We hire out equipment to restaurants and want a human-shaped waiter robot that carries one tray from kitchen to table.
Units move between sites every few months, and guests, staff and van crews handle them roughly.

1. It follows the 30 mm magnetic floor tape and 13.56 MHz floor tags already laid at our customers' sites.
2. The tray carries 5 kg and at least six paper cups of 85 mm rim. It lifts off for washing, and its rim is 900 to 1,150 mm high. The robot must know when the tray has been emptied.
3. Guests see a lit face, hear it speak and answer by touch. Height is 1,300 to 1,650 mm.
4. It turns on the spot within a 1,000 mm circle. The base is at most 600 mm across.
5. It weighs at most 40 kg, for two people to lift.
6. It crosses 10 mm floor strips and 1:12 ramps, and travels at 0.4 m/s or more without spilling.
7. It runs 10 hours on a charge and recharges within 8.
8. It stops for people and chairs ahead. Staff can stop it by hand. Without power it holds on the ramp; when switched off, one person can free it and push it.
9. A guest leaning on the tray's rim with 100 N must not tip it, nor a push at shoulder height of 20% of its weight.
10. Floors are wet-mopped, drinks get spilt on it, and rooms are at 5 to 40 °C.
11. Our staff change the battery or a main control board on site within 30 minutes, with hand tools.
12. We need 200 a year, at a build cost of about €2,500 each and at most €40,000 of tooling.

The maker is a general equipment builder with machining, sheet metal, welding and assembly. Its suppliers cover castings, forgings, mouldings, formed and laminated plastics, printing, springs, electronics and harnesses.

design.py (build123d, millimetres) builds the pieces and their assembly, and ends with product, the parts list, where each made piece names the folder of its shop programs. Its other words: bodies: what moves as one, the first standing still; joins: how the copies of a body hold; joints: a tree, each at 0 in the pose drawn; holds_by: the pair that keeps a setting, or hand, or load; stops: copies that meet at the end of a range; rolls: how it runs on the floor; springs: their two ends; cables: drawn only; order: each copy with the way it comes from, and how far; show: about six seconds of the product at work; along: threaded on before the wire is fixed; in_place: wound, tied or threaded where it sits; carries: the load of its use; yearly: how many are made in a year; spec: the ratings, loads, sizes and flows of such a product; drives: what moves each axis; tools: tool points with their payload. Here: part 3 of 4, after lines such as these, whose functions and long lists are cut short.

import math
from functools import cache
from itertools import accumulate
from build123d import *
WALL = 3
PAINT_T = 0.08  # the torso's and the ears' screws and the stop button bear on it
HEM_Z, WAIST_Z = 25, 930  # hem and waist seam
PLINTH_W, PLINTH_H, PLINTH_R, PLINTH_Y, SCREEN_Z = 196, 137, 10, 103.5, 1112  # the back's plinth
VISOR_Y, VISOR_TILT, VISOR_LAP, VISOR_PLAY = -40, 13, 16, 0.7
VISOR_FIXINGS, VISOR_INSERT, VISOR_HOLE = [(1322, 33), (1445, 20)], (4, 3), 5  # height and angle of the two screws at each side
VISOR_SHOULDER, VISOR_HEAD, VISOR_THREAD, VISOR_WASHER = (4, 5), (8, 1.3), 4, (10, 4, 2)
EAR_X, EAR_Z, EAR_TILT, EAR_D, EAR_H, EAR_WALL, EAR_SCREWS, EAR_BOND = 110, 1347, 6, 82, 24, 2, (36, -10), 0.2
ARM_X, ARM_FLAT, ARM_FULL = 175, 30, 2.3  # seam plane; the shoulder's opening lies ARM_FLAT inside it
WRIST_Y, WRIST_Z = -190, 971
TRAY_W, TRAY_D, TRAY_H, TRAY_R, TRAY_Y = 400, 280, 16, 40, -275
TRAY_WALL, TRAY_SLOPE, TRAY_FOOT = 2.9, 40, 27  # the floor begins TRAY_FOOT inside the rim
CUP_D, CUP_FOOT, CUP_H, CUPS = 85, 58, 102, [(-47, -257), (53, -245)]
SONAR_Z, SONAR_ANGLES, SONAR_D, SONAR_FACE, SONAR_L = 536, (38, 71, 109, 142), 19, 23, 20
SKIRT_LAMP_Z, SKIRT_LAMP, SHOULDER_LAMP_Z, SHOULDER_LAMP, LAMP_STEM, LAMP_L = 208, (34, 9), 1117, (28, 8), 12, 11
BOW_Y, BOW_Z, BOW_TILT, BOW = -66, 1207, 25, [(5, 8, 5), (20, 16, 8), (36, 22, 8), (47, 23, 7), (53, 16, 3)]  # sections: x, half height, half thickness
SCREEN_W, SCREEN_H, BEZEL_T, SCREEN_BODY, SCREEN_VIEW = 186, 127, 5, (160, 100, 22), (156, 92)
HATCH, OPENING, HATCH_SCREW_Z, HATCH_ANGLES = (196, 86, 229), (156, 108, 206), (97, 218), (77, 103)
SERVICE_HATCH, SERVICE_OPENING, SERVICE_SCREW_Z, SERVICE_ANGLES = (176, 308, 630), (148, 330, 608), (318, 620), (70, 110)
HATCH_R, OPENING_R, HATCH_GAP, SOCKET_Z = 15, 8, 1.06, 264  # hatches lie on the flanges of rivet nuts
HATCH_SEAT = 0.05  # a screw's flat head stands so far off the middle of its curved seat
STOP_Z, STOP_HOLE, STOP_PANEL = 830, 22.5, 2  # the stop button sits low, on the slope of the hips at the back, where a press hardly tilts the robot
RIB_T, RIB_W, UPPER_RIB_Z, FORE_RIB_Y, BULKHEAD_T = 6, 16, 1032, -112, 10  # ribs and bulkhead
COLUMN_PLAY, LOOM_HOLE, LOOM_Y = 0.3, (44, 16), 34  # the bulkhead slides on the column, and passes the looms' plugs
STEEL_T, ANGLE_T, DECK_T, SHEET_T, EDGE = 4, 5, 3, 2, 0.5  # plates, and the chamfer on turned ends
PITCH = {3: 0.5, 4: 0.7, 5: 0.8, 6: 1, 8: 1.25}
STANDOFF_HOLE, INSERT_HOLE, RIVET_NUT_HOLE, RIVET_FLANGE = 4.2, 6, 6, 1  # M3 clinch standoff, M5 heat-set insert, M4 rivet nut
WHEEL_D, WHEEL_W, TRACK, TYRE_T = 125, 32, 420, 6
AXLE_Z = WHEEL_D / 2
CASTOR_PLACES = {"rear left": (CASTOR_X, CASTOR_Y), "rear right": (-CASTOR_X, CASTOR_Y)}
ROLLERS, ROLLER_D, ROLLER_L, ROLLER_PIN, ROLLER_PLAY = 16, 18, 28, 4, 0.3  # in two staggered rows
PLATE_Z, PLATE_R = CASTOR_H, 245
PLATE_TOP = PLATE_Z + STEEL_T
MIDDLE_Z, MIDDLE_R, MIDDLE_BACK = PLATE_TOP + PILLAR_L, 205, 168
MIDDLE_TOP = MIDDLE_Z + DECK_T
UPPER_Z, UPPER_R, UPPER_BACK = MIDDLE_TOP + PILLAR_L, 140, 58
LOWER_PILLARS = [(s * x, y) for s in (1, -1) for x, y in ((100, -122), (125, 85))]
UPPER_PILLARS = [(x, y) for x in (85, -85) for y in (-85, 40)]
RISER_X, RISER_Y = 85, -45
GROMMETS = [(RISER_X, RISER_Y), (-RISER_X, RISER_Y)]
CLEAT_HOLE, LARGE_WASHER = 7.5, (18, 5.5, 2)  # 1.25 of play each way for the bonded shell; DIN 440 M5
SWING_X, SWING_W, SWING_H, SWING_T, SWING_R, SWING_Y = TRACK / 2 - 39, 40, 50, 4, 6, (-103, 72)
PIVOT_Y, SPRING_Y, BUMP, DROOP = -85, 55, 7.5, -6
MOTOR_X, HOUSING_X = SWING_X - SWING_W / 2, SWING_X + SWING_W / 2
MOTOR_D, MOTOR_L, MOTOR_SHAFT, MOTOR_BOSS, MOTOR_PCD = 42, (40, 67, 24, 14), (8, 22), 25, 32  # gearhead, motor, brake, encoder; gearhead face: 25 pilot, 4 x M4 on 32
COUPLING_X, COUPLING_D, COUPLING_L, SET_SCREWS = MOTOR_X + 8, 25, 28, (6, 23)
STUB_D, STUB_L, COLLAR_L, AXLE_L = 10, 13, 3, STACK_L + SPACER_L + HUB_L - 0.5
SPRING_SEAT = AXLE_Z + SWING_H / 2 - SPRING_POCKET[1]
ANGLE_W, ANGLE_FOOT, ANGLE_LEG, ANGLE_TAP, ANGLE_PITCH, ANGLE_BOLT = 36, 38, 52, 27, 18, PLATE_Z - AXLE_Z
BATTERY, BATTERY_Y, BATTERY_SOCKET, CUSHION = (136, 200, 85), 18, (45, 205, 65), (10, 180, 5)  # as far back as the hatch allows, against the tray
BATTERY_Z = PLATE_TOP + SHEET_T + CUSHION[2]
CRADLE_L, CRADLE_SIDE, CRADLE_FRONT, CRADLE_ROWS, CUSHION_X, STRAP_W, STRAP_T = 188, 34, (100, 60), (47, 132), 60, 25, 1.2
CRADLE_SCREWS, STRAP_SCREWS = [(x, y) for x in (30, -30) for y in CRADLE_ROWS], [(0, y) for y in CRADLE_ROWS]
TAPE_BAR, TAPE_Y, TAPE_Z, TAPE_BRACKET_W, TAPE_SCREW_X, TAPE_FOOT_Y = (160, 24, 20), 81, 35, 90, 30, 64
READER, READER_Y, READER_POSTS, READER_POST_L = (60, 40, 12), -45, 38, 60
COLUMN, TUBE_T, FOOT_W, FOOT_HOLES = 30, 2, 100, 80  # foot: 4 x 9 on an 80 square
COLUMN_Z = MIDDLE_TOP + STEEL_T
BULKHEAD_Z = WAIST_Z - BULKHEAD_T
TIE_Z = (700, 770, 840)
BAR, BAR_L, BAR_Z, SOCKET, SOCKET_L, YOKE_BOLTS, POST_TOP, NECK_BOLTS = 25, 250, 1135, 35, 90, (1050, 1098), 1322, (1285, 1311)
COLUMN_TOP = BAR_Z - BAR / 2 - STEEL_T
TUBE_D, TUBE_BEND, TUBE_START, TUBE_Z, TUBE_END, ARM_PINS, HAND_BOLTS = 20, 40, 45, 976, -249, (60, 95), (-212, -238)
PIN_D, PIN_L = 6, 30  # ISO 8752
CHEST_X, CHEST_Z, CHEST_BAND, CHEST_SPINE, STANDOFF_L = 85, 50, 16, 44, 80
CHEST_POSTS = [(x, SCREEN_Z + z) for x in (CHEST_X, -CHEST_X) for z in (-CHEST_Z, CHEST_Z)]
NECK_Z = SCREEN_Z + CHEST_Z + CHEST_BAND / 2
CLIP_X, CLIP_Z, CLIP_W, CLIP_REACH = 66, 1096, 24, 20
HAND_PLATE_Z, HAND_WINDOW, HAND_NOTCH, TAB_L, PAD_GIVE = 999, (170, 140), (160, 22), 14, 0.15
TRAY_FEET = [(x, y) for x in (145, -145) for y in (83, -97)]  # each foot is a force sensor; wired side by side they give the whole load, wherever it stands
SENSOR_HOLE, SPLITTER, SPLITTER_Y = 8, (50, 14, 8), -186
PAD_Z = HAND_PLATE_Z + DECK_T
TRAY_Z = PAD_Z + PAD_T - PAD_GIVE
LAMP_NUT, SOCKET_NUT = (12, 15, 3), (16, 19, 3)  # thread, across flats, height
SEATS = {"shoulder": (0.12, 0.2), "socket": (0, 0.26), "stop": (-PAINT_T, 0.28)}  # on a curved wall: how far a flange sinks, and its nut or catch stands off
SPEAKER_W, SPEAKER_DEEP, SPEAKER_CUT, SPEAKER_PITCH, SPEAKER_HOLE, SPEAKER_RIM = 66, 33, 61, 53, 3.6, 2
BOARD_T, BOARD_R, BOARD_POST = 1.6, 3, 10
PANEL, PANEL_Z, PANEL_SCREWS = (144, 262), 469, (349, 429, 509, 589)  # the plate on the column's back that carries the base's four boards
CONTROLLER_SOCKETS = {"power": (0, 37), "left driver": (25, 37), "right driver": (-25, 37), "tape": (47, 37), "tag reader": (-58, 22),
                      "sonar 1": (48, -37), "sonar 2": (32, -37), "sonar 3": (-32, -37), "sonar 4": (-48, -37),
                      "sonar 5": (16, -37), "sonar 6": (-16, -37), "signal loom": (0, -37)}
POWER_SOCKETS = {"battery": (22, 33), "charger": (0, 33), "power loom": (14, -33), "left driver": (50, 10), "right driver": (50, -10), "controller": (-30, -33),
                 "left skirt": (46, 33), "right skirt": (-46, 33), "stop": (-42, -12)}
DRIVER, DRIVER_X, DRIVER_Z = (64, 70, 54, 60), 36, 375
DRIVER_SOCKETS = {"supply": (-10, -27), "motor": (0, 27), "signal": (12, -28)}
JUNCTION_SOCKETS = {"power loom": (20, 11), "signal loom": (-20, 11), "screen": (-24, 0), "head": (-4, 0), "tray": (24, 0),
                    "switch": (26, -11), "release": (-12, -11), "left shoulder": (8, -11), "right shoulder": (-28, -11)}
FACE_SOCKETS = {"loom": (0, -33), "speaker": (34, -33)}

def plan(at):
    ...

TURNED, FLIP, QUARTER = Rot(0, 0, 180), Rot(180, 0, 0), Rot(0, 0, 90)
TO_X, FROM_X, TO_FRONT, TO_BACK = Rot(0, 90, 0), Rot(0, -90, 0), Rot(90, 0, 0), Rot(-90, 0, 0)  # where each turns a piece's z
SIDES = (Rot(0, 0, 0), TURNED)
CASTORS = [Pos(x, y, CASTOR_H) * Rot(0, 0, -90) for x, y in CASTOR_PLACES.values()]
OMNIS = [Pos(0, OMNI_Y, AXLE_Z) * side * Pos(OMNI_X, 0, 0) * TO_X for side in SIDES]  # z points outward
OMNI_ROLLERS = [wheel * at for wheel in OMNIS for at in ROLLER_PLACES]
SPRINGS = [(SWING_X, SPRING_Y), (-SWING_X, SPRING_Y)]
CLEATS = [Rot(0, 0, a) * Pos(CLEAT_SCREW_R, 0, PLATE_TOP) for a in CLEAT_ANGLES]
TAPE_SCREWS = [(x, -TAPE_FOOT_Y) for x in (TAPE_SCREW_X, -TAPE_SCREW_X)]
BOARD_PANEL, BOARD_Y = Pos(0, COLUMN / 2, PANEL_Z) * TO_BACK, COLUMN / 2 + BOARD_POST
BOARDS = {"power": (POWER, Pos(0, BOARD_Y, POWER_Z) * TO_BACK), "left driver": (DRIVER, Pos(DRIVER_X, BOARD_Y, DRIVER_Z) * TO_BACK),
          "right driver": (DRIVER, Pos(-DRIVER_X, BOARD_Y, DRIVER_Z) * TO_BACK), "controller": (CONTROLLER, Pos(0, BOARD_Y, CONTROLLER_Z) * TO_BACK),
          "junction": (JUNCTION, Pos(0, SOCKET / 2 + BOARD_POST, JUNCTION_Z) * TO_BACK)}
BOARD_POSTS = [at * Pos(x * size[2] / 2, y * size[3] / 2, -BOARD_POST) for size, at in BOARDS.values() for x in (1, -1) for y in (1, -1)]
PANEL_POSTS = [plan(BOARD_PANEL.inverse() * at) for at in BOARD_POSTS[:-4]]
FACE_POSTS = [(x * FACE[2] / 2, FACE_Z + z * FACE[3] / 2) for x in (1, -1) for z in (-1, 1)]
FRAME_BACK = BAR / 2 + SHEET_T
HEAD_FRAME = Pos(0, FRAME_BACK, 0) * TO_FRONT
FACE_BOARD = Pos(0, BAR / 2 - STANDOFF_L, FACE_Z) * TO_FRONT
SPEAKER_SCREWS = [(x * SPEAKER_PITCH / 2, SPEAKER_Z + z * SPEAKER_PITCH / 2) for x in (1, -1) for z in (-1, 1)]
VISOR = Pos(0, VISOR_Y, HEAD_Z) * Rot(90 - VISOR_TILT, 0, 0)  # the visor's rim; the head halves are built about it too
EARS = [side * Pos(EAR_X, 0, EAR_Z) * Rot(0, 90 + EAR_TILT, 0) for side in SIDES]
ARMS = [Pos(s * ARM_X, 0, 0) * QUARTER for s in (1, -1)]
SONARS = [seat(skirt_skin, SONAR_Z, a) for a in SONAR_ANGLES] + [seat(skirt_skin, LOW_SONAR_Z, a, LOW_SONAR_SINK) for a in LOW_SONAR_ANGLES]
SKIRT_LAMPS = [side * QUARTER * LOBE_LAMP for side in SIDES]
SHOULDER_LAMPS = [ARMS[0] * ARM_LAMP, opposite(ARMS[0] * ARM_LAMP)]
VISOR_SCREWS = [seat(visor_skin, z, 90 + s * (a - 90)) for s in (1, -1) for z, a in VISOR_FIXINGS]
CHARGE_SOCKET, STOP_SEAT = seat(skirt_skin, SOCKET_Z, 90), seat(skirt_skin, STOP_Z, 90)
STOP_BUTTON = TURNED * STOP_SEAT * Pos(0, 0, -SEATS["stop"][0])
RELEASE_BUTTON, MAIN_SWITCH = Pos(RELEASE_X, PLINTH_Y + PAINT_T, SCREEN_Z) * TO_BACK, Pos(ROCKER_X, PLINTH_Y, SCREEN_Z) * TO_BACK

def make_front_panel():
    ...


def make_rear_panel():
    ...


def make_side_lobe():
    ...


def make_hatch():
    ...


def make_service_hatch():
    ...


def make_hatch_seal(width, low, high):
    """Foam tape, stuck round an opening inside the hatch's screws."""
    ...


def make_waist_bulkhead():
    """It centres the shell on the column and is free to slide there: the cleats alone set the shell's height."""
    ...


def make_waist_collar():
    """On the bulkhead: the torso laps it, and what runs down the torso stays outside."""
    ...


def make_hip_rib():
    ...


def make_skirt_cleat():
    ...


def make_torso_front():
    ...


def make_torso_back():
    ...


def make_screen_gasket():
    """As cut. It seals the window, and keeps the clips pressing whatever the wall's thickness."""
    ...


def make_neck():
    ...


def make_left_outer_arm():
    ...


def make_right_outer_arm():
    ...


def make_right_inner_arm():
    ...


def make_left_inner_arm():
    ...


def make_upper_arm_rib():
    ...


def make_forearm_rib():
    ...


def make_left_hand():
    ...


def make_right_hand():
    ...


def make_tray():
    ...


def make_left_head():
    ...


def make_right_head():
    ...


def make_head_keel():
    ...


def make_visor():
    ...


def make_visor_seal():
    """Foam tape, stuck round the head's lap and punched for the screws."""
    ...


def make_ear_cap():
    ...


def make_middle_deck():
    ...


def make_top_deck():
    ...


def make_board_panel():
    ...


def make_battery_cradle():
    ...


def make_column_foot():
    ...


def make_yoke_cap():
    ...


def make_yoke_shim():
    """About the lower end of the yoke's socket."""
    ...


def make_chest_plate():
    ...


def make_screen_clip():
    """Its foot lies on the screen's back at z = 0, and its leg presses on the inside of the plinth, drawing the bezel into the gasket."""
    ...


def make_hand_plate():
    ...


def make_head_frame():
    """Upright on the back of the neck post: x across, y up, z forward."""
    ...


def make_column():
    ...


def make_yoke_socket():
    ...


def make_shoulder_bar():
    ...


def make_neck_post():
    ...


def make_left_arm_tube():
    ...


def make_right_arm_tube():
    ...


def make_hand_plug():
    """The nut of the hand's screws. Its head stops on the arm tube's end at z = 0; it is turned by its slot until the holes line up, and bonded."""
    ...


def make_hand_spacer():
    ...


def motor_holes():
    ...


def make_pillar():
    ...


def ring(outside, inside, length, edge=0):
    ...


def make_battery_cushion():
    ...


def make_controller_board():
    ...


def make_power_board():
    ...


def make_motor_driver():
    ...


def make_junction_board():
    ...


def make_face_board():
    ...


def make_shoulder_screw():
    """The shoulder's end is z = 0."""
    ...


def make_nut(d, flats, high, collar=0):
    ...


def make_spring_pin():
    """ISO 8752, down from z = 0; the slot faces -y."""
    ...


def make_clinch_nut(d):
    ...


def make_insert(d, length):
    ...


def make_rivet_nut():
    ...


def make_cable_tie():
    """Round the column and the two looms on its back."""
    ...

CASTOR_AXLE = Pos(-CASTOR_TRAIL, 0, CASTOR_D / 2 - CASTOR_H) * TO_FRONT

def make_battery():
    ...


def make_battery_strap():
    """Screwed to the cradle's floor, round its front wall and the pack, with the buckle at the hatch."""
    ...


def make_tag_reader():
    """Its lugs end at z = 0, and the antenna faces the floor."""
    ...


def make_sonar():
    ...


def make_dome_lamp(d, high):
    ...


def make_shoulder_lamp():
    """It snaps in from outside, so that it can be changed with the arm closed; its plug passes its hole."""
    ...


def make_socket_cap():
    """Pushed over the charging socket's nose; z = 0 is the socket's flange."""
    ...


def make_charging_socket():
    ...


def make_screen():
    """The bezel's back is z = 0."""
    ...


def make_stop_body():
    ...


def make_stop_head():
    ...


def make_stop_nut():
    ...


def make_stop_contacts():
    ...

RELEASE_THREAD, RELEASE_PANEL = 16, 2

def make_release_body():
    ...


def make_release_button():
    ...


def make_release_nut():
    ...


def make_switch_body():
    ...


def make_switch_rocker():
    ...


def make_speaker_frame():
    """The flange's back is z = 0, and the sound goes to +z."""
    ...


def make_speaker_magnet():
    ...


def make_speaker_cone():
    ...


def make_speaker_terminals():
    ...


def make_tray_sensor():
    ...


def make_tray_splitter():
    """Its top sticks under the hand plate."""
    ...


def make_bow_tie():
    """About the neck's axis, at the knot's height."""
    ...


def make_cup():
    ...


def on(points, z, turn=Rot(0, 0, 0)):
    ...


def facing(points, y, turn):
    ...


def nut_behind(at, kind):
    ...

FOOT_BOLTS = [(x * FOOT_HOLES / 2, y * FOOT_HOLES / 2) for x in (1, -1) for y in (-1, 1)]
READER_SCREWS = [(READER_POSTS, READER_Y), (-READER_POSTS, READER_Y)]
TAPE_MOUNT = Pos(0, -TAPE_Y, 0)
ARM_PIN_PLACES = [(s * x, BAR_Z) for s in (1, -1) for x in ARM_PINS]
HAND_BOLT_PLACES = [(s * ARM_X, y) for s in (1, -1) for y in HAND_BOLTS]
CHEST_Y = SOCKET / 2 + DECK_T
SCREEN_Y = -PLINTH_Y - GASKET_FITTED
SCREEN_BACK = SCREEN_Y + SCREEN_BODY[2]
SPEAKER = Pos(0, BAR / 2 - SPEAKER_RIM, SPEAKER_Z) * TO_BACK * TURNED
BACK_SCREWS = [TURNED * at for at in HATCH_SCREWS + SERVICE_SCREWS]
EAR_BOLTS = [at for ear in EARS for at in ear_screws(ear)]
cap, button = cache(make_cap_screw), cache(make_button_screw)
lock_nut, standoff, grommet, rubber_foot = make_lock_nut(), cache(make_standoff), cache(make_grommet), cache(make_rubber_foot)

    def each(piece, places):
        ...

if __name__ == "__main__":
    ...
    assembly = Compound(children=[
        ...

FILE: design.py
        *each(button(4, 8), [TAPE_MOUNT * Pos(x, SHEET_T, TAPE_Z) * TO_BACK for x in (TAPE_SCREW_X, -TAPE_SCREW_X)]),  # Tape sensor screw
        *each(button(4, 6), on(TAPE_SCREWS, PLATE_Z - SHEET_T, FLIP) + on(CRADLE_SCREWS, PLATE_TOP + SHEET_T)),  # Plate screw
        Pos(0, READER_Y, PLATE_Z - READER_POST_L) * make_tag_reader(),  # Tag reader-1
        *each(standoff(READER_POST_L), on(READER_SCREWS, PLATE_Z - READER_POST_L)),  # Reader standoff
        *each(cap(4, 12), on(READER_SCREWS, PLATE_TOP) + on(READER_SCREWS, PLATE_Z - READER_POST_L - 3, FLIP)),  # Reader screw
        *each(grommet(STEEL_T), on(GROMMETS, PLATE_TOP)),  # Plate grommet
        Pos(0, 0, PLATE_TOP) * make_battery_cradle(),  # Battery cradle-1
        *each(make_battery_cushion(), on([(x, BATTERY_Y + SHEET_T + CRADLE_L / 2) for x in (CUSHION_X, -CUSHION_X)], PLATE_TOP + SHEET_T)),  # Battery cushion
        Pos(0, BATTERY_Y, BATTERY_Z) * make_battery(),  # Battery-1
        Pos(0, 0, PLATE_TOP + SHEET_T) * make_battery_strap(),  # Battery strap-1
        *each(ring(12, 4.3, 1), on(STRAP_SCREWS, PLATE_TOP + SHEET_T + STRAP_T)),  # Strap washer
        *each(button(4, 10), on(STRAP_SCREWS, PLATE_TOP + SHEET_T + STRAP_T + 1)),  # Strap screw
        *each(make_pillar(), on(LOWER_PILLARS, PLATE_TOP) + on(UPPER_PILLARS, MIDDLE_TOP)),  # Pillar
        *each(cap(6, 16), on(LOWER_PILLARS, PLATE_Z, FLIP) + on(LOWER_PILLARS, MIDDLE_TOP) + on(UPPER_PILLARS, MIDDLE_Z, FLIP) + on(UPPER_PILLARS, UPPER_Z + DECK_T)),  # Pillar screw
        Pos(0, 0, MIDDLE_Z) * make_middle_deck(),  # Middle deck-1
        Pos(0, 0, UPPER_Z) * make_top_deck(),  # Top deck-1
        *each(grommet(DECK_T), on(GROMMETS, MIDDLE_TOP)),  # Deck grommet
        BOARD_PANEL * make_board_panel(),  # Board panel-1
        *each(button(4, 8), facing([(0, z) for z in PANEL_SCREWS], COLUMN / 2 + DECK_T, TO_BACK)),  # Panel screw
        *each(ring(STANDOFF_HOLE, 3, BOARD_POST), BOARD_POSTS),  # Board standoff
        BOARDS["junction"][1] * make_junction_board(),  # Junction board-1
        BOARDS["controller"][1] * make_controller_board(),  # Controller board-1
        BOARDS["power"][1] * make_power_board(),  # Power board-1
        *each(make_motor_driver(), [BOARDS["left driver"][1], BOARDS["right driver"][1]]),  # Motor driver
        *each(cap(3, 6), [at * Pos(0, 0, BOARD_POST + BOARD_T) for at in BOARD_POSTS]),  # Board screw
        Pos(0, 0, MIDDLE_TOP) * make_column_foot(),  # Column foot-1
        Pos(0, 0, COLUMN_Z) * make_column(),  # Column-1
        *each(button(8, 20), on(FOOT_BOLTS, COLUMN_Z)),  # Foot bolt
        *each(lock_nut, on(FOOT_BOLTS, MIDDLE_Z, FLIP)),  # Foot nut
        Pos(COLUMN / 2 + ANGLE_T, 0, UPPER_Z - ANGLE_BOLT) * TO_X * cap(8, 50),  # Column bolt-1
        Pos(-COLUMN / 2 - ANGLE_T, 0, UPPER_Z - ANGLE_BOLT) * FROM_X * lock_nut,  # Column nut-1
        *each(make_cable_tie(), [Pos(0, 0, z) for z in TIE_Z]),  # Cable tie
        Pos(0, 0, 0) * make_front_panel(),  # Front panel-1
        TURNED * make_rear_panel(),  # Rear panel-1
        *each(make_side_lobe(), [side * QUARTER for side in SIDES]),  # Side lobe
        *each(make_hip_rib(), [side * TO_FRONT for side in SIDES]),  # Hip rib
        Pos(0, 0, BULKHEAD_Z) * make_waist_bulkhead(),  # Waist bulkhead-1
        Pos(0, 0, WAIST_Z) * make_waist_collar(),  # Waist collar-1
        *each(make_skirt_cleat(), CLEATS),  # Skirt cleat
        *each(make_insert(5, 8), [at * FLIP for at in CLEATS]),  # Cleat insert
        *each(ring(*LARGE_WASHER), [at * Pos(0, 0, -STEEL_T) * FLIP for at in CLEATS]),  # Cleat washer
        *each(cap(5, 12), [at * Pos(0, 0, -STEEL_T - LARGE_WASHER[2]) * FLIP for at in CLEATS]),  # Cleat screw
        *each(make_sonar(), SONARS),  # Knee sensor
        *each(make_dome_lamp(*SKIRT_LAMP), SKIRT_LAMPS),  # Skirt lamp
        *each(make_shoulder_lamp(), [at * Pos(0, 0, -SEATS["shoulder"][0]) for at in SHOULDER_LAMPS]),  # Shoulder lamp
        *each(make_nut(*LAMP_NUT), [at * Pos(0, 0, -WALL) * FLIP for at in SKIRT_LAMPS]),  # Lamp nut
        TURNED * CHARGE_SOCKET * Pos(0, 0, -SEATS["socket"][0]) * make_charging_socket(),  # Charging socket-1
        TURNED * nut_behind(CHARGE_SOCKET, "socket") * make_nut(*SOCKET_NUT),  # Socket nut-1
        TURNED * CHARGE_SOCKET * Pos(0, 0, 2.5) * make_socket_cap(),  # Socket cap-1
        *each(make_rivet_nut(), BACK_SCREWS),  # Rivet nut
        TURNED * make_hatch_seal(*OPENING),  # Hatch seal-1
        TURNED * make_hatch_seal(*SERVICE_OPENING),  # Service hatch seal-1
        TURNED * make_hatch(),  # Hatch-1
        TURNED * make_service_hatch(),  # Service hatch-1
        *each(button(4, 16), [at * Pos(0, 0, HATCH_GAP + WALL + HATCH_SEAT) for at in BACK_SCREWS]),  # Hatch screw
        Pos(0, 0, COLUMN_TOP - SOCKET_L) * make_yoke_socket(),  # Yoke socket-1
        Pos(0, 0, COLUMN_TOP) * make_yoke_cap(),  # Yoke cap-1
        *each(make_yoke_shim(), [side * Pos(0, -COLUMN / 2, COLUMN_TOP - SOCKET_L) * TO_FRONT for side in SIDES]),  # Yoke shim
        Pos(-BAR_L / 2, 0, BAR_Z) * TO_X * make_shoulder_bar(),  # Shoulder bar-1
        Pos(0, 0, BAR_Z + BAR / 2) * make_neck_post(),  # Neck post-1
        *each(make_chest_plate(), [side * Pos(0, -SOCKET / 2, SCREEN_Z) * TO_FRONT for side in SIDES]),  # Chest plate
        *each(cap(8, 55), facing([(0, z) for z in YOKE_BOLTS], -CHEST_Y, TO_FRONT)),  # Yoke bolt
        *each(lock_nut, facing([(0, z) for z in YOKE_BOLTS], CHEST_Y, TO_BACK)),  # Yoke nut
        *each(standoff(STANDOFF_L), [side * at for side in SIDES for at in facing(CHEST_POSTS, -CHEST_Y, TO_FRONT)] + facing(FACE_POSTS, BAR / 2, TO_FRONT)),  # Long standoff
        *each(cap(4, 10), [side * at for side in SIDES for at in facing(CHEST_POSTS, -SOCKET / 2, TO_BACK)] + facing(FACE_POSTS, FRAME_BACK, TO_BACK)),  # Standoff screw
        Pos(0, 0, 0) * make_left_arm_tube(),  # Left arm tube-1
        Pos(0, 0, 0) * make_right_arm_tube(),  # Right arm tube-1
        *each(make_spring_pin(), facing(ARM_PIN_PLACES, -PIN_L / 2, TO_FRONT)),  # Arm pin
        *each(make_upper_arm_rib(), [Pos(ARM_X, 0, UPPER_RIB_Z) * FLIP, Pos(-ARM_X, 0, UPPER_RIB_Z) * TURNED]),  # Upper arm rib
        *each(make_forearm_rib(), [Pos(s * ARM_X, FORE_RIB_Y, TUBE_Z) * side * TO_FRONT for s, side in zip((1, -1), SIDES)]),  # Forearm rib
        ARMS[0] * make_left_outer_arm(),  # Left outer arm-1
        ARMS[0] * make_left_inner_arm(),  # Left inner arm-1
        ARMS[1] * make_right_outer_arm(),  # Right outer arm-1
        ARMS[1] * make_right_inner_arm(),  # Right inner arm-1
        Pos(0, 0, NECK_Z) * make_neck(),  # Neck-1
        Pos(0, 0, 0) * make_torso_front(),  # Torso front-1
        TURNED * make_torso_back(),  # Torso back-1
        *each(button(4, 10), [side * at for side in SIDES for at in facing(CHEST_POSTS, -PLINTH_Y - PAINT_T, TO_FRONT)]),  # Torso screw
        Pos(0, -PLINTH_Y, SCREEN_Z) * TO_FRONT * make_screen_gasket(),  # Screen gasket-1
        Pos(0, SCREEN_Y, SCREEN_Z) * TO_FRONT * make_screen(),  # Screen-1
        *each(make_screen_clip(), [Pos(s * CLIP_X, SCREEN_BACK, CLIP_Z) * TO_BACK * side for s, side in zip((1, -1), SIDES)]),  # Screen clip
        *each(button(4, 8), facing([(CLIP_X, CLIP_Z), (-CLIP_X, CLIP_Z)], SCREEN_BACK + SHEET_T, TO_BACK)),  # Clip screw
        STOP_BUTTON * make_stop_body(),  # Stop button body-1
        STOP_BUTTON * make_stop_head(),  # Stop button head-1
        STOP_BUTTON * Pos(0, 0, STOP_PANEL - WALL + SEATS["stop"][0] - SEATS["stop"][1]) * make_stop_nut(),  # Stop button nut-1
        STOP_BUTTON * make_stop_contacts(),  # Stop button contacts-1
        RELEASE_BUTTON * make_release_body(),  # Brake release body-1
        RELEASE_BUTTON * make_release_button(),  # Brake release button-1
        RELEASE_BUTTON * Pos(0, 0, RELEASE_PANEL - WALL - PAINT_T) * make_release_nut(),  # Brake release nut-1
        MAIN_SWITCH * make_switch_body(),  # Main switch body-1
        MAIN_SWITCH * make_switch_rocker(),  # Main switch rocker-1
        Pos(ARM_X, WRIST_Y, TUBE_Z) * make_left_hand(),  # Left hand-1
        Pos(-ARM_X, WRIST_Y, TUBE_Z) * make_right_hand(),  # Right hand-1
        Pos(0, TRAY_Y, HAND_PLATE_Z) * make_hand_plate(),  # Hand plate-1
        *each(make_hand_plug(), [Pos(x, TUBE_END, TUBE_Z) * TO_BACK for x in (ARM_X, -ARM_X)]),  # Hand plug
        *each(make_hand_spacer(), on(HAND_BOLT_PLACES, TUBE_Z + TUBE_D / 2)),  # Hand spacer
        *each(button(5, 30), on(HAND_BOLT_PLACES, PAD_Z)),  # Hand bolt
        *each(make_tray_sensor(), on([(x, TRAY_Y + y) for x, y in TRAY_FEET], PAD_Z)),  # Tray sensor
        Pos(0, SPLITTER_Y, HAND_PLATE_Z) * make_tray_splitter(),  # Tray splitter-1
        Pos(0, TRAY_Y, TRAY_Z) * make_tray(),  # Tray-1
        *each(make_cup(), on(CUPS, TRAY_Z + TRAY_WALL)),  # Cup
        HEAD_FRAME * make_head_frame(),  # Head frame-1
        *each(cap(6, 10), facing([(0, z) for z in NECK_BOLTS], BAR / 2 - TUBE_T, TO_FRONT)),  # Neck bolt
        *each(make_clinch_nut(6), facing([(0, z) for z in NECK_BOLTS], FRAME_BACK, TO_BACK)),  # Clinch nut
        SPEAKER * make_speaker_frame(),  # Speaker frame-1
        SPEAKER * make_speaker_magnet(),  # Speaker magnet-1
        SPEAKER * make_speaker_cone(),  # Speaker cone-1
        SPEAKER * make_speaker_terminals(),  # Speaker terminals-1
        *each(cap(3, 8), facing(SPEAKER_SCREWS, BAR / 2 - SPEAKER_RIM, TO_FRONT)),  # Speaker screw
        *each(make_clinch_nut(3), facing(SPEAKER_SCREWS, FRAME_BACK, TO_BACK)),  # Speaker nut
        FACE_BOARD * make_face_board(),  # Face board-1
        *each(button(4, 10), facing(FACE_POSTS, BAR / 2 - STANDOFF_L - BOARD_T, TO_FRONT)),  # Face screw
        VISOR * make_left_head(),  # Left head shell-1
        VISOR * make_right_head(),  # Right head shell-1
        QUARTER * TO_FRONT * make_head_keel(),  # Head keel-1
        *each(make_clinch_nut(4), [at * Pos(0, 0, -WALL - SHEET_T) * FLIP for at in EAR_BOLTS]),  # Ear nut
        *each(button(4, 10), [at * Pos(0, 0, PAINT_T) for at in EAR_BOLTS]),  # Ear screw
        *each(make_ear_cap(), [ear * Pos(0, 0, EAR_BOND) for ear in EARS]),  # Ear cap
        VISOR * make_visor(),  # Visor-1
        VISOR * make_visor_seal(),  # Visor seal-1
        *each(make_insert(3, VISOR_INSERT[1]), VISOR_SCREWS),  # Visor insert
        *each(ring(*VISOR_WASHER), [at * Pos(0, 0, VISOR_PLAY + WALL) for at in VISOR_SCREWS]),  # Visor washer
        *each(make_shoulder_screw(), VISOR_SCREWS),  # Visor screw
        Pos(0, 0, BOW_Z) * make_bow_tie(),  # Bow tie-1
    ])


# ================================================================ product
WHITE, BLUE, BLACK_STEEL = "#f1efea paint", "#15176b paint", "black paint"
ABS, STEEL, ALU_SHEET, ALU_BAR, BRIGHT = "ABS", "mild steel S235", "aluminium 5052-H32", "aluminium 6061-T6", "free-cutting steel 11SMnPb30"
MOTOR_NAME = "planetary gear motor 42 mm, 24 V, 115 rpm, 2.6 N m, 2.1 A, 35:1, gearhead for 5.7 N m peaks, Hall encoder, spring-applied brake 0.1 N m 2.5 W"
CASTOR_NAME = "swivel castor, top plate 77 x 67, 75 x 25 polyurethane, 75 kg"
OMNI_NAME = "double omni wheel 125 x 38, 16 polyurethane rollers, hub 42, plain bore 12, 50 kg"
STOP_NAME = "emergency stop button 22 mm, 40 mm head, twist release, 2 NC"
RELEASE_NAME = "panel push button 16 mm, momentary, flush, 3 A"
SWITCH_NAME = "snap-in rocker switch 23 mm, for panels to 4 mm, on-off, 16 A 30 V DC"
SPEAKER_NAME = "full-range loudspeaker 66 x 66 x 33, 8 ohm, 5 W"


def made(material, finish, *names):
    return {name: {"folder": name.lower().replace(" ", "_"), "material": material, "finish": finish} for name in names}


def standard(size, *names):
    return {name: {"bought": size} for name in names}


def unit(name, material, finish, grams, **more):
    return {"bought": name, "material": material, "finish": finish, "grams": grams, **more}


def thread(d, start, end, male=False, pitch=None):
    return {"male": male, "d": d, "pitch": pitch or PITCH[d], "from": list(start), "to": list(end)}


def standoff_threads(length):
    return [thread(4, (0, 0, 0), (0, 0, 10)), thread(4, (0, 0, length), (0, 0, length - 10))]


def copies(name, *numbers):
    return [f"{name}-{n}" for n in numbers]


def run(name, first, last):
    return copies(name, *range(first, last + 1))


def put(names, way=None, travel=40):
    step = {"put": [names] if isinstance(names, str) else names}
    return step if way is None else {**step, "from": list(way), "travel": travel}


def group(name, *steps):
    return {"group": name, "steps": list(steps)}


def out(at, sign=1):
    return tuple(Plane(at).z_dir * sign)


UP, DOWN, FRONT, BACK, LEFT, RIGHT = (0, 0, 1), (0, 0, -1), (0, -1, 0), (0, 1, 0), (1, 0, 0), (-1, 0, 0)
HANDS = (("left", 1, LEFT, RIGHT), ("right", 2, RIGHT, LEFT))  # side, its copies' number, outward, inward


def drive_steps(side, n, outward, inward):
    flat = DOWN if n == 1 else UP  # where the shafts' flats and the keyway face
    return [
        group(f"{side} bearing cartridge", put(f"Bearing housing-{n}"), put([f"Bearing outer ring-{n}", f"Bearing inner ring-{n}"], outward), put(f"Axle-{n}", inward, 60),
              put(f"Axle spacer-{n}", outward, 50), put([f"Bearing outer ring-{n + 2}", f"Bearing inner ring-{n + 2}"], outward, 45), put(f"Circlip-{n}", outward, 35),
              put(f"Axle spacer-{n + 2}", outward, 35), put(f"Key-{n}", flat, 40)),
        group(f"{side} wheel", put(f"Wheel hub-{n}"), put(f"Tyre-{n}", outward, 55)),
        group(f"{side} drive", put(f"Swing arm-{n}"), put(f"Pivot bush-{n}", outward, 20), put(f"Pivot bush-{n + 2}", inward, 20),
              put([f"Gear motor-{n}", f"Motor shaft-{n}"], inward), put(run("Motor screw", 4 * n - 3, 4 * n), outward, 60), put(f"Coupling-{n}", outward, 50),
              put(f"Set screw-{n}", flat), put(f"@{side} bearing cartridge", outward), put(run("Housing screw", 4 * n - 3, 4 * n), outward, 60), put(f"Set screw-{n + 2}", flat),
              put(f"Pivot sleeve-{n}", outward, 100), put(f"Angle bracket-{2 * n - 1}", outward, 80), put(f"Angle bracket-{2 * n}", FRONT, 60), put(f"Pivot bolt-{n}", inward, 200),
              put(f"Pivot nut-{n}", outward, 60))]


def rollers(n):
    return run("Omni roller", ROLLERS * (n - 1) + 1, ROLLERS * n)

def omni_steps(side, n, outward, inward):
    return [group(f"{side} omni wheel", put([f"Omni wheel-{n}", *rollers(n)]), put(f"Pivot sleeve-{n + 2}", outward, 60), put(f"Angle bracket-{2 * n + 5}", outward),
                  put(f"Pivot bolt-{n + 2}", outward, 110), put(f"Angle bracket-{2 * n + 6}", inward), put(f"Pivot nut-{n + 2}", inward, 60)),
            put(f"@{side} omni wheel", DOWN, 130), put(run("Bracket screw", 4 * n + 9, 4 * n + 12), UP)]


def carriage_steps(side, n, outward, inward):
    return [put(f"@{side} drive", outward, 180), put(copies("Cross bar screw", 2 * n - 1, 2 * n), outward, 90),
            put(f"@{side} wheel", outward, 60), put(f"Wheel washer-{n}", outward, 15), put(f"Wheel screw-{n}", outward, 25)]


def lobe_steps(side, n, outward, inward):
    cleats = (1, 4) if n == 1 else (2, 3)
    return group(f"{side} lobe", put(f"Side lobe-{n}"), put(copies("Skirt cleat", *cleats), inward, 150), put(copies("Cleat insert", *cleats), DOWN, 100),
                 put(f"Skirt lamp-{n}", out(SKIRT_LAMPS[n - 1])), put(f"Lamp nut-{n}", out(SKIRT_LAMPS[n - 1], -1), 200))


def arm_steps(side, n, outward, inward):
    name, lamp = side.capitalize(), SHOULDER_LAMPS[n - 1]
    return [group(f"{side} arm", put(f"{name} arm tube-1"), put(f"Upper arm rib-{n}", BACK, 60), put(f"Forearm rib-{n}", DOWN, 50),
                  put(f"{name} outer arm-1", outward, 60), put(f"{name} inner arm-1", inward, 170), put(f"Shoulder lamp-{n}", out(lamp))),
            put(f"@{side} arm", outward, 240), put(copies("Arm pin", 2 * n - 1, 2 * n), BACK, 120)]


def head_shell_steps(side, n, outward, inward):
    return group(f"{side} head shell", put(f"{side.capitalize()} head shell-1"), *[put(f"Visor insert-{k}", out(VISOR_SCREWS[k - 1])) for k in (2 * n - 1, 2 * n)],
                 *([put("Head keel-1", inward, 20)] if n == 1 else []))


def swing(angle):
    """The castors in a curve: they turn against it."""
    return {f"{end} swivel": -angle for end in CASTOR_PLACES}


def socket(board, name):
    table = {"controller": CONTROLLER_SOCKETS, "power": POWER_SOCKETS, "junction": JUNCTION_SOCKETS}.get(board, DRIVER_SOCKETS)
    return tuple((BOARDS[board][1] * Pos(*table[name], BOARD_T)).position)


def leave(board, name, y):
    """The first two corners of a lead that leaves a socket toward the back, as far as y."""
    x, top, z = socket(board, name)
    return [(x, top, z), (x, y, z)]


def plug(board, name, y):
    """The last two corners of a lead that comes to a socket from y."""
    return leave(board, name, y)[::-1]


def behind(at, *depths):
    return [tuple((at * Pos(0, 0, -depth)).position) for depth in depths]


def lead(d, colour, corners, start="frame"):
    """A cable along straight runs, with bends of 3.3 diameters' radius at the corners."""
    corners = [Vector(c) for c in corners]
    ways = [(b - a).normalized() for a, b in zip(corners, corners[1:])]
    points = [(corners[0], ways[0])]
    for corner, before, after in zip(corners[1:], ways, ways[1:]):
        reach = 3.3 * d * math.tan(math.radians(before.get_angle(after)) / 2)
        points += [(corner - before * reach, before), (corner + after * reach, after)]
    points.append((corners[-1], ways[-1]))
    return {"d": d, "finish": f"{colour} rubber", "through": [[start if k == 0 else "frame", [round(v, 2) for v in p], [round(v, 3) for v in way]] for k, (p, way) in enumerate(points)]}


def climb(name, s, d):
    """A loom's way up the column's back, under the ties and through the bulkhead to the junction board."""
    x, y = socket("junction", name)[0], COLUMN / 2 + d / 2 + 0.1
    return [(s * 4, y, 670), (s * 4, y, 865), (s * 6, LOOM_Y, 900), (s * 6, LOOM_Y, 935), (x, 58, 952), *plug("junction", name, 58)]


def side_leads(side, s):
    n = (1 - s) // 2
    motor = [(s * (MOTOR_X - sum(MOTOR_L) + 7), y, AXLE_Z) for y in (-26, -64)]
    rear, front = [[(s * x, TRAY_Y + y, z) for z in (PAD_Z, HAND_PLATE_Z - 9)] for x, y in TRAY_FEET[:2]]
    return [
        lead(5, "black", [*motor, (s * (RISER_X + 4), RISER_Y + 1, AXLE_Z), (s * (RISER_X + 4), RISER_Y + 1, 256), (s * 125, 60, 256), (s * DRIVER_X, 85, 285),
                          *plug(f"{side} driver", "motor", 70)], "carriage"),
        lead(6, "red", [*leave("power", f"{side} driver", 60 + 10 * n), *plug(f"{side} driver", "supply", 60 + 10 * n)]),
        lead(4, "grey", [*leave("controller", f"{side} driver", 84), *plug(f"{side} driver", "signal", 84)]),
        lead(3.5, "black", [*behind(SKIRT_LAMPS[n], LAMP_L, 30), (s * 170, 110, 194), (s * 80, 179, 194), (s * 80, 179, 240), (s * 50, 105, 320), *plug("power", f"{side} skirt", 92)]),
        lead(3, "black", [*leave("junction", f"{side} shoulder", 44), (s * 20, 42, 1100), (s * 110, 32, 1138), (s * 130, 14.5, 1138),
                          (s * 163, 14.5, 1138), (s * 186, 24, 1122), *behind(SHOULDER_LAMPS[n], 23, LAMP_L)]),
        lead(2, "grey", [*rear, (s * 60, SPLITTER_Y, SPLITTER_Z), (s * SPLITTER[0] / 2, SPLITTER_Y, SPLITTER_Z)]),
        lead(2, "grey", [*front, (s * 110, -352, SPLITTER_Z), (s * 12, -352, SPLITTER_Z), (s * 12, SPLITTER_Y - SPLITTER[1] / 2, SPLITTER_Z)])]


def sonar_lead(k, x, y):
    """Round the board panel's edge to a knee sensor."""
    start = leave("controller", f"sonar {k}", y)
    return lead(3.5, "grey", [*start, (x, y, start[0][2]), *behind(SONARS[k - 1], 50, SONAR_L)])


def low_sonar_lead(k, s):
    """Down behind the top deck, and past the middle deck's front edge to a low sensor."""
    start = leave("controller", f"sonar {k}", 67)
    return lead(3.5, "grey", [*start, (s * 80, 67, start[0][2]), (s * 80, 67, 300), (s * 125, 20, 300), (s * 125, -100, 275), (s * 55, -205, 232),
                              *behind(SONARS[k - 1], 45, SONAR_L)])


SPLITTER_Z = HAND_PLATE_Z - SPLITTER[2] / 2
BATTERY_LEAD = (BATTERY_SOCKET[0], BATTERY_Y + BATTERY_SOCKET[1])
FACE_PLUGS = {name: tuple((FACE_BOARD * Pos(*at)).position) for name, at in FACE_SOCKETS.items()}

product = {
    "name": "Tape-guided waiter robot",
    "yearly": 200,
    "pieces": {
        **made(ABS, WHITE, "Front panel", "Rear panel", "Hatch", "Service hatch", "Torso front", "Torso back", "Neck", "Left outer arm", "Left inner arm", "Right outer arm", "Right inner arm",
               "Left head shell", "Right head shell", "Ear cap"),
        **made("PETG", WHITE, "Left hand", "Right hand"),
        **made(ABS, BLUE, "Side lobe"),
        **made(ABS, "#f4f0ee plastic", "Tray", "Waist bulkhead", "Waist collar", "Hip rib", "Skirt cleat", "Upper arm rib", "Forearm rib", "Head keel"),
        **made("acrylic", "#060608 plastic", "Visor"),  # smoked: the face lamps shine through it
        **made(STEEL, BLACK_STEEL, "Bottom plate", "Battery cradle", "Swing arm", "Column", "Column foot", "Yoke socket", "Yoke cap", "Shoulder bar", "Neck post", "Left arm tube", "Right arm tube"),
        **made(STEEL, "zinc steel", "Angle bracket"),
        **made(BRIGHT, "zinc steel", "Pillar", "Spring rod"),
        **made(BRIGHT, "blackened steel", "Axle spacer"),
        **made("stainless steel 303", "stainless steel", "Pivot sleeve"),
        **made("stainless steel 304", "stainless steel", "Yoke shim"),
        **made("steel C45", "blackened steel", "Axle"),
        **made("spring steel", "blackened steel", "Spring"),
        **made(ALU_SHEET, "aluminium", "Middle deck", "Top deck", "Board panel", "Tape bracket", "Chest plate", "Screen clip", "Hand plate", "Head frame"),
        **made(ALU_BAR, "aluminium", "Bearing housing", "Wheel hub", "Cross bar", "Hand plug", "Hand spacer"),
        **made("TPU", "#4a4a4c rubber", "Tyre"),
        **made("rubber", "black rubber", "Droop buffer", "Battery cushion"),
        **made("foam", "black foam", "Screen gasket"),
        **made("FR4", "green plastic", "Controller board", "Power board", "Motor driver", "Junction board", "Face board"),
        # Screws into metal that have no lock nut go in with medium thread locker: wheel and set screws, drive units, cross bar, pillars, rods, board panel, hands and neck
        **standard("ISO4762 M3x6", "Board screw"),
        **standard("ISO4762 M3x8", "Speaker screw"),
        **standard("ISO4762 M4x10", "Housing screw", "Standoff screw"),
        **standard("ISO4762 M4x12", "Reader screw"),
        **standard("ISO4762 M5x10", "Bracket screw"),
        **standard("ISO4762 M5x12", "Wheel screw", "Cleat screw"),
        **standard("ISO4762 M6x10", "Neck bolt"),
        **standard("ISO4762 M6x16", "Pillar screw", "Rod screw", "Cross bar screw"),
        **standard("ISO4762 M8x50", "Column bolt"),
        **standard("ISO4762 M8x55", "Yoke bolt"),
        **standard("ISO4762 M8x65", "Pivot bolt"),
        **standard("ISO7380 M4x6", "Plate screw"),
        **standard("ISO7380 M4x8", "Tape sensor screw", "Panel screw", "Clip screw"),
        **standard("ISO7380 M4x10", "Motor screw", "Strap screw", "Torso screw", "Face screw", "Ear screw"),
        **standard("ISO7380 M4x16", "Hatch screw"),
        **standard("ISO7380 M5x30", "Hand bolt"),
        **standard("ISO7380 M8x20", "Foot bolt", "Castor bolt"),
        **standard("ISO4026 M4x8", "Set screw"),
        **standard("ISO7040 M8", "Pivot nut", "Castor nut", "Foot nut", "Column nut", "Yoke nut"),
        **standard("BEARING 6001", "Bearing outer ring", "Bearing inner ring"),
        **standard("STANDOFF M3x10", "Board standoff"),
        **standard("CLINCH M3", "Speaker nut"),
        **standard("CLINCH M4", "Ear nut"),
        **standard("CLINCH M6", "Clinch nut"),
        **standard("INSERT M5x8", "Cleat insert"),
        **standard("INSERT M3x3", "Visor insert"),
        **standard("FOOT 20x4", "Bump pad"),
        "Strap washer": unit("large washer DIN 9021 M4, 4.3 x 12 x 1", "zinc steel", "zinc steel", 0.8),
        "Wheel washer": unit("large washer DIN 440 M5, 5.5 x 18 x 2", "zinc steel", "zinc steel", 3.6),
        "Cleat washer": unit("large washer DIN 440 M5, 5.5 x 18 x 2", "zinc steel", "zinc steel", 3.6),
        "Rod washer": unit("penny washer M6, 6.4 x 20 x 1.5", "zinc steel", "zinc steel", 3.3),
        "Buffer washer": unit("penny washer M6, 6.4 x 25 x 1.5", "zinc steel", "zinc steel", 5.4),
        "Hatch seal": unit("self-adhesive closed-cell EPDM foam tape 5 x 1.5, 530 long", "foam", "black foam", 0.6),
        "Service hatch seal": unit("self-adhesive closed-cell EPDM foam tape 5 x 1.5, 900 long", "foam", "black foam", 1),
        "Visor seal": unit("self-adhesive closed-cell EPDM foam tape 10 x 1, 690 long", "foam", "black foam", 1),
        "Visor washer": unit("closed-cell EPDM foam washer 4 x 10 x 2", "foam", "black foam", 0.02),
        "Visor screw": unit("low-head shoulder screw 4 x 5, M3, head 8 x 1.3", "steel", "blackened steel", 1.1, threads=[thread(3, (0, 0, 0), (0, 0, -VISOR_THREAD), True)]),
        "Socket cap": unit("push-on sealing cap for a 16 mm circular socket", "rubber", "black rubber", 1.2),
        "Circlip": unit("bore circlip DIN 472 28 x 1.2, groove 29.4 x 1.3", "spring steel", "blackened spring steel", 1.8, flexible=True),
        "Arm pin": unit("slotted spring pin ISO 8752 6 x 30, heavy duty, 26.04 kN", "spring steel", "oiled spring steel", 3.9),
        "Key": unit("parallel key DIN6885 A 4 x 4 x 12, steel C45", "steel C45", "bright steel", 1.4),
        "Pivot bush": unit("flanged plain bush 12 x 14 x 9, flange 20, plastic", "filled pa6 with solid lubricant", "dark grey plastic", 0.8),
        "Rivet nut": unit("blind rivet nut M4, flat head, sheet 0.5-3, steel", "zinc steel", "zinc steel", 1.4, threads=[thread(4, (0, 0, -5.5), (0, 0, -10))]),
        "Reader standoff": unit("hexagon standoff M4 x 60, female-female, 7 across flats, nylon", "PA6", "white plastic", 2.7, threads=standoff_threads(READER_POST_L)),
        "Long standoff": unit("hexagon standoff M4 x 80, female-female, 7 across flats, brass", "brass", "brass", 27, threads=standoff_threads(STANDOFF_L)),
        "Plate grommet": unit("nylon snap bushing for a 25 mm hole, 4 mm panel", "PA6", "black plastic", 1.6, flexible=True),
        "Deck grommet": unit("nylon snap bushing for a 25 mm hole, 3 mm panel", "PA6", "black plastic", 1.6, flexible=True),
        "Cable tie": unit("cable tie 4.8 x 200, nylon", "PA6", "black plastic", 1.2, flexible=True),
        "Gear motor": unit(MOTOR_NAME, "steel and zinc", "steel", 760, threads=[thread(4, (*plan(at), 0), (*plan(at), -8)) for at in motor_holes()]),
        "Motor shaft": unit(MOTOR_NAME, "steel C45", "steel", 12),
        "Coupling": unit("jaw coupling 25 x 28, bores 8 and 10, set screw hubs, 6 N m", "aluminium", "aluminium", 30,
                         threads=[thread(4, (COUPLING_D / 2, 0, z), (d / 2, 0, z)) for z, d in zip(SET_SCREWS, (MOTOR_SHAFT[0], STUB_D))]),
        "Castor plate": unit(CASTOR_NAME, "zinc steel", "zinc steel", 153),
        "Castor fork": unit(CASTOR_NAME, "zinc steel", "zinc steel", 194),
        "Castor wheel": unit(CASTOR_NAME, "rubber", "grey", 87),
        "Omni wheel": unit(OMNI_NAME, "acetal (POM)", "black plastic", 220),
        "Omni roller": unit(OMNI_NAME, "rubber", "grey", 7),
        "Battery": unit("lithium iron phosphate battery pack 25.6 V 18 Ah, with protection board and thermistor", "ABS", "#1d4f9c plastic", 4200),
        "Battery strap": unit("webbing strap 25 mm with cam buckle", "fabric", "black fabric", 40, flexible=True),
        "Tape sensor": unit("magnetic guide tape sensor, 16 Hall points, 160 mm, 24 V 60 mA, analogue output", "aluminium", "black paint", 160,
                            threads=[thread(4, (x, 0, 0), (x, -10, 0)) for x in (TAPE_SCREW_X, -TAPE_SCREW_X)]),
        "Tag reader": unit("RFID floor tag reader 13.56 MHz, 5 V 80 mA, serial", "ABS", "black plastic", 45),
        "Knee sensor": unit("sealed ultrasonic range sensor 40 kHz, 19 mm snap-in collar, 5 V 15 mA", "PC-ABS", "#1a0e0c plastic", 12),
        "Skirt lamp": unit("dome lamp 34 mm, red LED, 24 V 20 mA, M12 stem", "PC", "#7a1020 plastic", 10, threads=[thread(12, (0, 0, 0), (0, 0, -LAMP_L), True, 1)]),
        "Shoulder lamp": unit("dome lamp 28 mm, red LED, 24 V 20 mA, 12 mm snap-in stem", "PC", "#5c0f1e plastic", 7),
        "Lamp nut": unit("panel nut M12 x 1, nylon", "PA6", "black plastic", 0.4, threads=[thread(12, (0, 0, 0), (0, 0, LAMP_NUT[2]), pitch=1)]),
        "Charging socket": unit("circular charging socket 16 mm, 3 pins, keyed, 7 A", "zinc alloy, nickel plated", "nickel", 13, threads=[thread(16, (0, 0, 0), (0, 0, -12), True, 1)]),
        "Socket nut": unit("panel nut M16 x 1, brass", "brass", "nickel", 2.8, threads=[thread(16, (0, 0, 0), (0, 0, SOCKET_NUT[2]), pitch=1)]),
        "Screen": unit("serial touch screen 7 inch, cased, 24 V 5 W", "ABS", "#0a0a0b plastic", 480,
                       threads=[thread(4, (x, CLIP_Z - SCREEN_Z, -SCREEN_BODY[2]), (x, CLIP_Z - SCREEN_Z, 8 - SCREEN_BODY[2])) for x in (CLIP_X, -CLIP_X)]),
        "Stop button body": unit(STOP_NAME, "pa6", "yellow plastic", 14, threads=[thread(22, (0, 0, -13), (0, 0, -0.5), True, 1.5)]),
        "Stop button head": unit(STOP_NAME, "pa6", "red plastic", 14),
        "Stop button nut": unit(STOP_NAME, "pa6", "grey plastic", 4, threads=[thread(22, (0, 0, -STOP_PANEL), (0, 0, -STOP_PANEL - 6), pitch=1.5)]),
        "Stop button contacts": unit(STOP_NAME, "pa6", "grey plastic", 28),
        "Brake release body": unit(RELEASE_NAME, "stainless steel 304", "stainless steel", 13.7, threads=[thread(RELEASE_THREAD, (0, 0, 0), (0, 0, -15), True, 1)]),
        "Brake release button": unit(RELEASE_NAME, "stainless steel 304", "stainless steel", 2.3),
        "Brake release nut": unit(RELEASE_NAME, "nickel brass", "nickel", 2.4, threads=[thread(RELEASE_THREAD, (0, 0, -RELEASE_PANEL), (0, 0, -RELEASE_PANEL - 3), pitch=1)]),
        "Main switch body": unit(SWITCH_NAME, "pa6", "black plastic", 6),
        "Main switch rocker": unit(SWITCH_NAME, "pc", "black plastic", 2.5),
        "Speaker frame": unit(SPEAKER_NAME, "zinc steel", "zinc steel", 88),
        "Speaker magnet": unit(SPEAKER_NAME, "hard ferrite", "black ferrite", 47),
        "Speaker cone": unit(SPEAKER_NAME, "paper", "black paper", 2.2, flexible=True),
        "Speaker terminals": unit(SPEAKER_NAME, "tinned brass on fibre board", "tin", 0.5),
        "Tray sensor": unit("resistive force sensor 22 x 4 under a silicone button, 50 N, 5 V, lead with JST PH plug", "silicone", "black rubber", 3),
        "Tray splitter": unit("potted splitter, five JST PH 2-pin sockets side by side, self-adhesive", "PA6", "black plastic", 7),
        "Bow tie": unit("bow tie, ready tied, satin, with neck band", "fabric", "#121a3c fabric", 20),
        "Cup": unit("paper cup 300 ml", "card", "#7d1a1e paint", 9, inside="#efe6d4 paint", prop=True),
    },
    "bodies": {
        "frame": ["Bottom plate-1"],
        "carriage": [c for name, count in (("Swing arm", 2), ("Cross bar", 1), ("Cross bar screw", 4), ("Gear motor", 2), ("Motor screw", 8), ("Bearing housing", 2), ("Housing screw", 8),
                                           ("Bearing outer ring", 4), ("Circlip", 2), ("Pivot bush", 4)) for c in run(name, 1, count)],
        **{f"{side} wheel": [f"{name}-{n}" for name in ("Wheel hub", "Tyre", "Axle", "Key", "Wheel washer", "Wheel screw", "Coupling", "Motor shaft")]
           + [c for name in ("Set screw", "Bearing inner ring", "Axle spacer") for c in copies(name, n, n + 2)] for side, n, *_ in HANDS},
        **{f"{end} castor {part}": [f"Castor {part}-{n}"] for n, end in enumerate(CASTOR_PLACES, 1) for part in ("fork", "wheel")},
        **{f"{side} omni wheel": [f"Omni wheel-{n}"] for side, n, *_ in HANDS},
        **{f"omni roller {k}": [f"Omni roller-{k}"] for k in range(1, len(OMNI_ROLLERS) + 1)},
        "stop button": ["Stop button head-1"],
        "release button": ["Brake release button-1"],
        "switch rocker": ["Main switch rocker-1"],
    },
    "joins": [
        # MIG fillet welds. The cap is welded all round the socket, dressed flush under the chest plates, and along both sides of the bar
        ["Column-1", "Column foot-1", "weld"], ["Yoke socket-1", "Yoke cap-1", "weld"], ["Yoke cap-1", "Shoulder bar-1", "weld"], ["Neck post-1", "Shoulder bar-1", "weld"],
        *[[f"{name}-{k}", f"{host}-{(k + 1) % 2 + 1}", "press"] for name, host in (("Bearing outer ring", "Bearing housing"), ("Bearing inner ring", "Axle"), ("Pivot bush", "Swing arm")) for k in (1, 2, 3, 4)],
        *[[f"Arm pin-{k}", host, "press"] for k in (1, 2, 3, 4) for host in ("Shoulder bar-1", "Left arm tube-1" if k < 3 else "Right arm tube-1")],
        *[[f"Board standoff-{k}", "Board panel-1" if k <= len(PANEL_POSTS) else "Chest plate-2", "press"] for k in range(1, len(BOARD_POSTS) + 1)],
        *[[c, "Head frame-1", "press"] for c in run("Clinch nut", 1, 2) + run("Ear nut", 1, 4) + run("Speaker nut", 1, 4)],
        *[[f"Cleat insert-{k}", f"Skirt cleat-{k}", "press"] for k in (1, 2, 3, 4)],
        *[[c, f"{side.capitalize()} head shell-1", "press"] for side, n, *_ in HANDS for c in copies("Visor insert", 2 * n - 1, 2 * n)],
        *[[c, "Rear panel-1", "crimp"] for c in run("Rivet nut", 1, 8)],
        ["Socket cap-1", "Charging socket-1", "press"],
        *[[f"Shoulder lamp-{n}", f"{side.capitalize()} outer arm-1", "snap"] for side, n, *_ in HANDS],
        *[[c, "Front panel-1", "snap"] for c in run("Knee sensor", 1, len(SONARS))],
        ["Main switch body-1", "Torso back-1", "snap"],
        *[[c, "Bottom plate-1", "snap"] for c in run("Plate grommet", 1, 2)],
        *[[c, "Middle deck-1", "snap"] for c in run("Deck grommet", 1, 2)],
        # The shells are painted with their laps masked and bonded with methacrylate; the seams are then filled and touched up.
        # The lower shell is bonded on a jig that stands for the chassis: four pins place the cleats, and a square post the bulkhead
        ["Front panel-1", "Rear panel-1", "glue"], ["Waist collar-1", "Waist bulkhead-1", "glue"], ["Left head shell-1", "Right head shell-1", "glue"],
        *[[panel, c, "glue"] for panel in ("Front panel-1", "Rear panel-1") for c in ("Side lobe-1", "Side lobe-2", "Hip rib-1", "Hip rib-2", "Waist bulkhead-1")],
        *[[f"Skirt cleat-{k}", f"Side lobe-{n}", "glue"] for k, n in ((1, 1), (2, 2), (3, 2), (4, 1))],
        *[[f"{rib} rib-{n}", f"{side.capitalize()} {host}-1", "glue"] for side, n, *_ in HANDS for rib in ("Upper arm", "Forearm") for host in ("arm tube", "outer arm", "inner arm")],
        *[[f"{side} outer arm-1", f"{side} inner arm-1", "glue"] for side in ("Left", "Right")],
        *[[f"{side.capitalize()} head shell-1", c, "glue"] for side, n, *_ in HANDS for c in ("Head keel-1", f"Ear cap-{n}", "Visor seal-1")],
        *[[f"{soft}-{n}", f"{hard}-{n}", "glue"] for soft, hard in (("Tyre", "Wheel hub"), ("Droop buffer", "Buffer washer")) for n in (1, 2)],
        *[[c, "Bottom plate-1", "glue"] for c in run("Bump pad", 1, 2)],
        *[[c, "Battery cradle-1", "glue"] for c in run("Battery cushion", 1, 2)],
        *[[c, "Hand plate-1", "glue"] for c in (*run("Tray sensor", 1, 4), "Tray splitter-1")],
        *[[f"Hand plug-{n}", f"{side.capitalize()} arm tube-1", "glue"] for side, n, *_ in HANDS],
        ["Hatch seal-1", "Rear panel-1", "glue"], ["Service hatch seal-1", "Rear panel-1", "glue"], ["Screen gasket-1", "Torso front-1", "glue"],
        *[[c, "Column-1", "tie"] for c in run("Cable tie", 1, len(TIE_Z))],
        ["Battery strap-1", "Battery-1", "tie"], ["Bow tie-1", "Neck-1", "tie"],
        *[["Tray-1", c, "rests"] for c in run("Tray sensor", 1, 4)],
        *[[c, "Tray-1", "rests"] for c in run("Cup", 1, 2)],
    ],
    "joints": [
        # The wheels drop below the castors' plane at a dip, at the foot of a ramp, and while a castor or omni wheel is on a sill
        {"name": "suspension", "type": "hinge", "on": "frame", "moves": "carriage", "at": [SWING_X, PIVOT_Y, AXLE_Z], "axis": LEFT, "range": [DROOP, BUMP]},
        *[{"name": f"{side} wheel", "type": "hinge", "on": "carriage", "moves": f"{side} wheel", "at": [way[0] * TRACK / 2, 0, AXLE_Z], "axis": LEFT} for side, _, way, _ in HANDS],
        *[{"name": f"{end} swivel", "type": "hinge", "on": "frame", "moves": f"{end} castor fork", "at": list(at.position), "axis": UP} for end, at in zip(CASTOR_PLACES, CASTORS)],
        *[{"name": f"{end} castor", "type": "hinge", "on": f"{end} castor fork", "moves": f"{end} castor wheel", "at": list((at * CASTOR_AXLE).position), "axis": LEFT} for end, at in zip(CASTOR_PLACES, CASTORS)],
        *[{"name": f"{side} omni wheel", "type": "hinge", "on": "frame", "moves": f"{side} omni wheel", "at": list(OMNIS[n - 1].position), "axis": LEFT} for side, n, *_ in HANDS],
        *[{"name": f"omni roller {k + 1}", "type": "hinge", "on": f"{HANDS[k // ROLLERS][0]} omni wheel", "moves": f"omni roller {k + 1}", "at": list(at.position), "axis": out(at)} for k, at in enumerate(OMNI_ROLLERS)],
        {"name": "stop", "type": "slide", "on": "frame", "moves": "stop button", "at": list(STOP_BUTTON.position), "axis": out(STOP_BUTTON, -1), "range": [0, 5], "holds_by": ["Stop button head-1", "Stop button body-1"]},
        {"name": "brake release", "type": "slide", "on": "frame", "moves": "release button", "at": list(RELEASE_BUTTON.position), "axis": FRONT, "range": [0, 2.5], "holds_by": "hand"},
        {"name": "main switch", "type": "hinge", "on": "frame", "moves": "switch rocker", "at": list(MAIN_SWITCH.position), "axis": RIGHT, "range": [0, 20], "holds_by": ["Main switch rocker-1", "Main switch body-1"]},
    ],
    "stops": [{"joint": "suspension", "at": at, "between": [f"Swing arm-{n}", f"{name}-{n}"]} for n in (1, 2) for at, name in ((BUMP, "Bump pad"), (DROOP, "Droop buffer"))],
    "springs": [{"copy": f"Spring-{n}", "from": ["frame", [*SPRINGS[n - 1], MIDDLE_Z]], "to": ["carriage", [*SPRINGS[n - 1], SPRING_SEAT]]} for n in (1, 2)],
    # 2.6 N m at 2.1 A; the drivers limit the current to 4.6 A, 182 N of thrust, which lifts the tyres over a 10 mm edge from rest. The controller cruises at 0.5 m/s (0.7 at most), starts at 0.3 m/s2 and brakes at 0.5.
    # It runs forward only, round a one-way route, and turns on the spot. It reads the motors' current, and stops when that rises against something that the knee sensors missed.
    # A floor tag before a strip or sill slows it to 0.1 m/s and allows the full current there; it waits at the tag until the way is clear, and rolls across in one go.
    # Without power the springs close each motor's brake, 3.5 N m at the wheel, where a 1:12 ramp asks 1. While the release button is held, the robot can be pushed freely
    "drives": [{"joint": f"{side} wheel", "by": [f"Gear motor-{n}", f"Motor shaft-{n}"], "rated": 2.6, "peak": 5.7, "speed": 690, "brake": True} for side, n, *_ in HANDS],
    "rolls": {"along": FRONT, "wheels": [["left wheel", "Tyre-1"], ["right wheel", "Tyre-2"], *[[f"{end} castor", f"Castor wheel-{n}"] for n, end in enumerate(CASTOR_PLACES, 1)],
                                         *[[f"{side} omni wheel", *rollers(n)] for side, n, *_ in HANDS]]},
    "tools": [{"on": "Tray-1", "at": [0, TRAY_Y, TRAY_Z + TRAY_WALL], "payload_kg": 5}],
    "carries": [{"on": ["Tray-1"], "newtons": 50}],
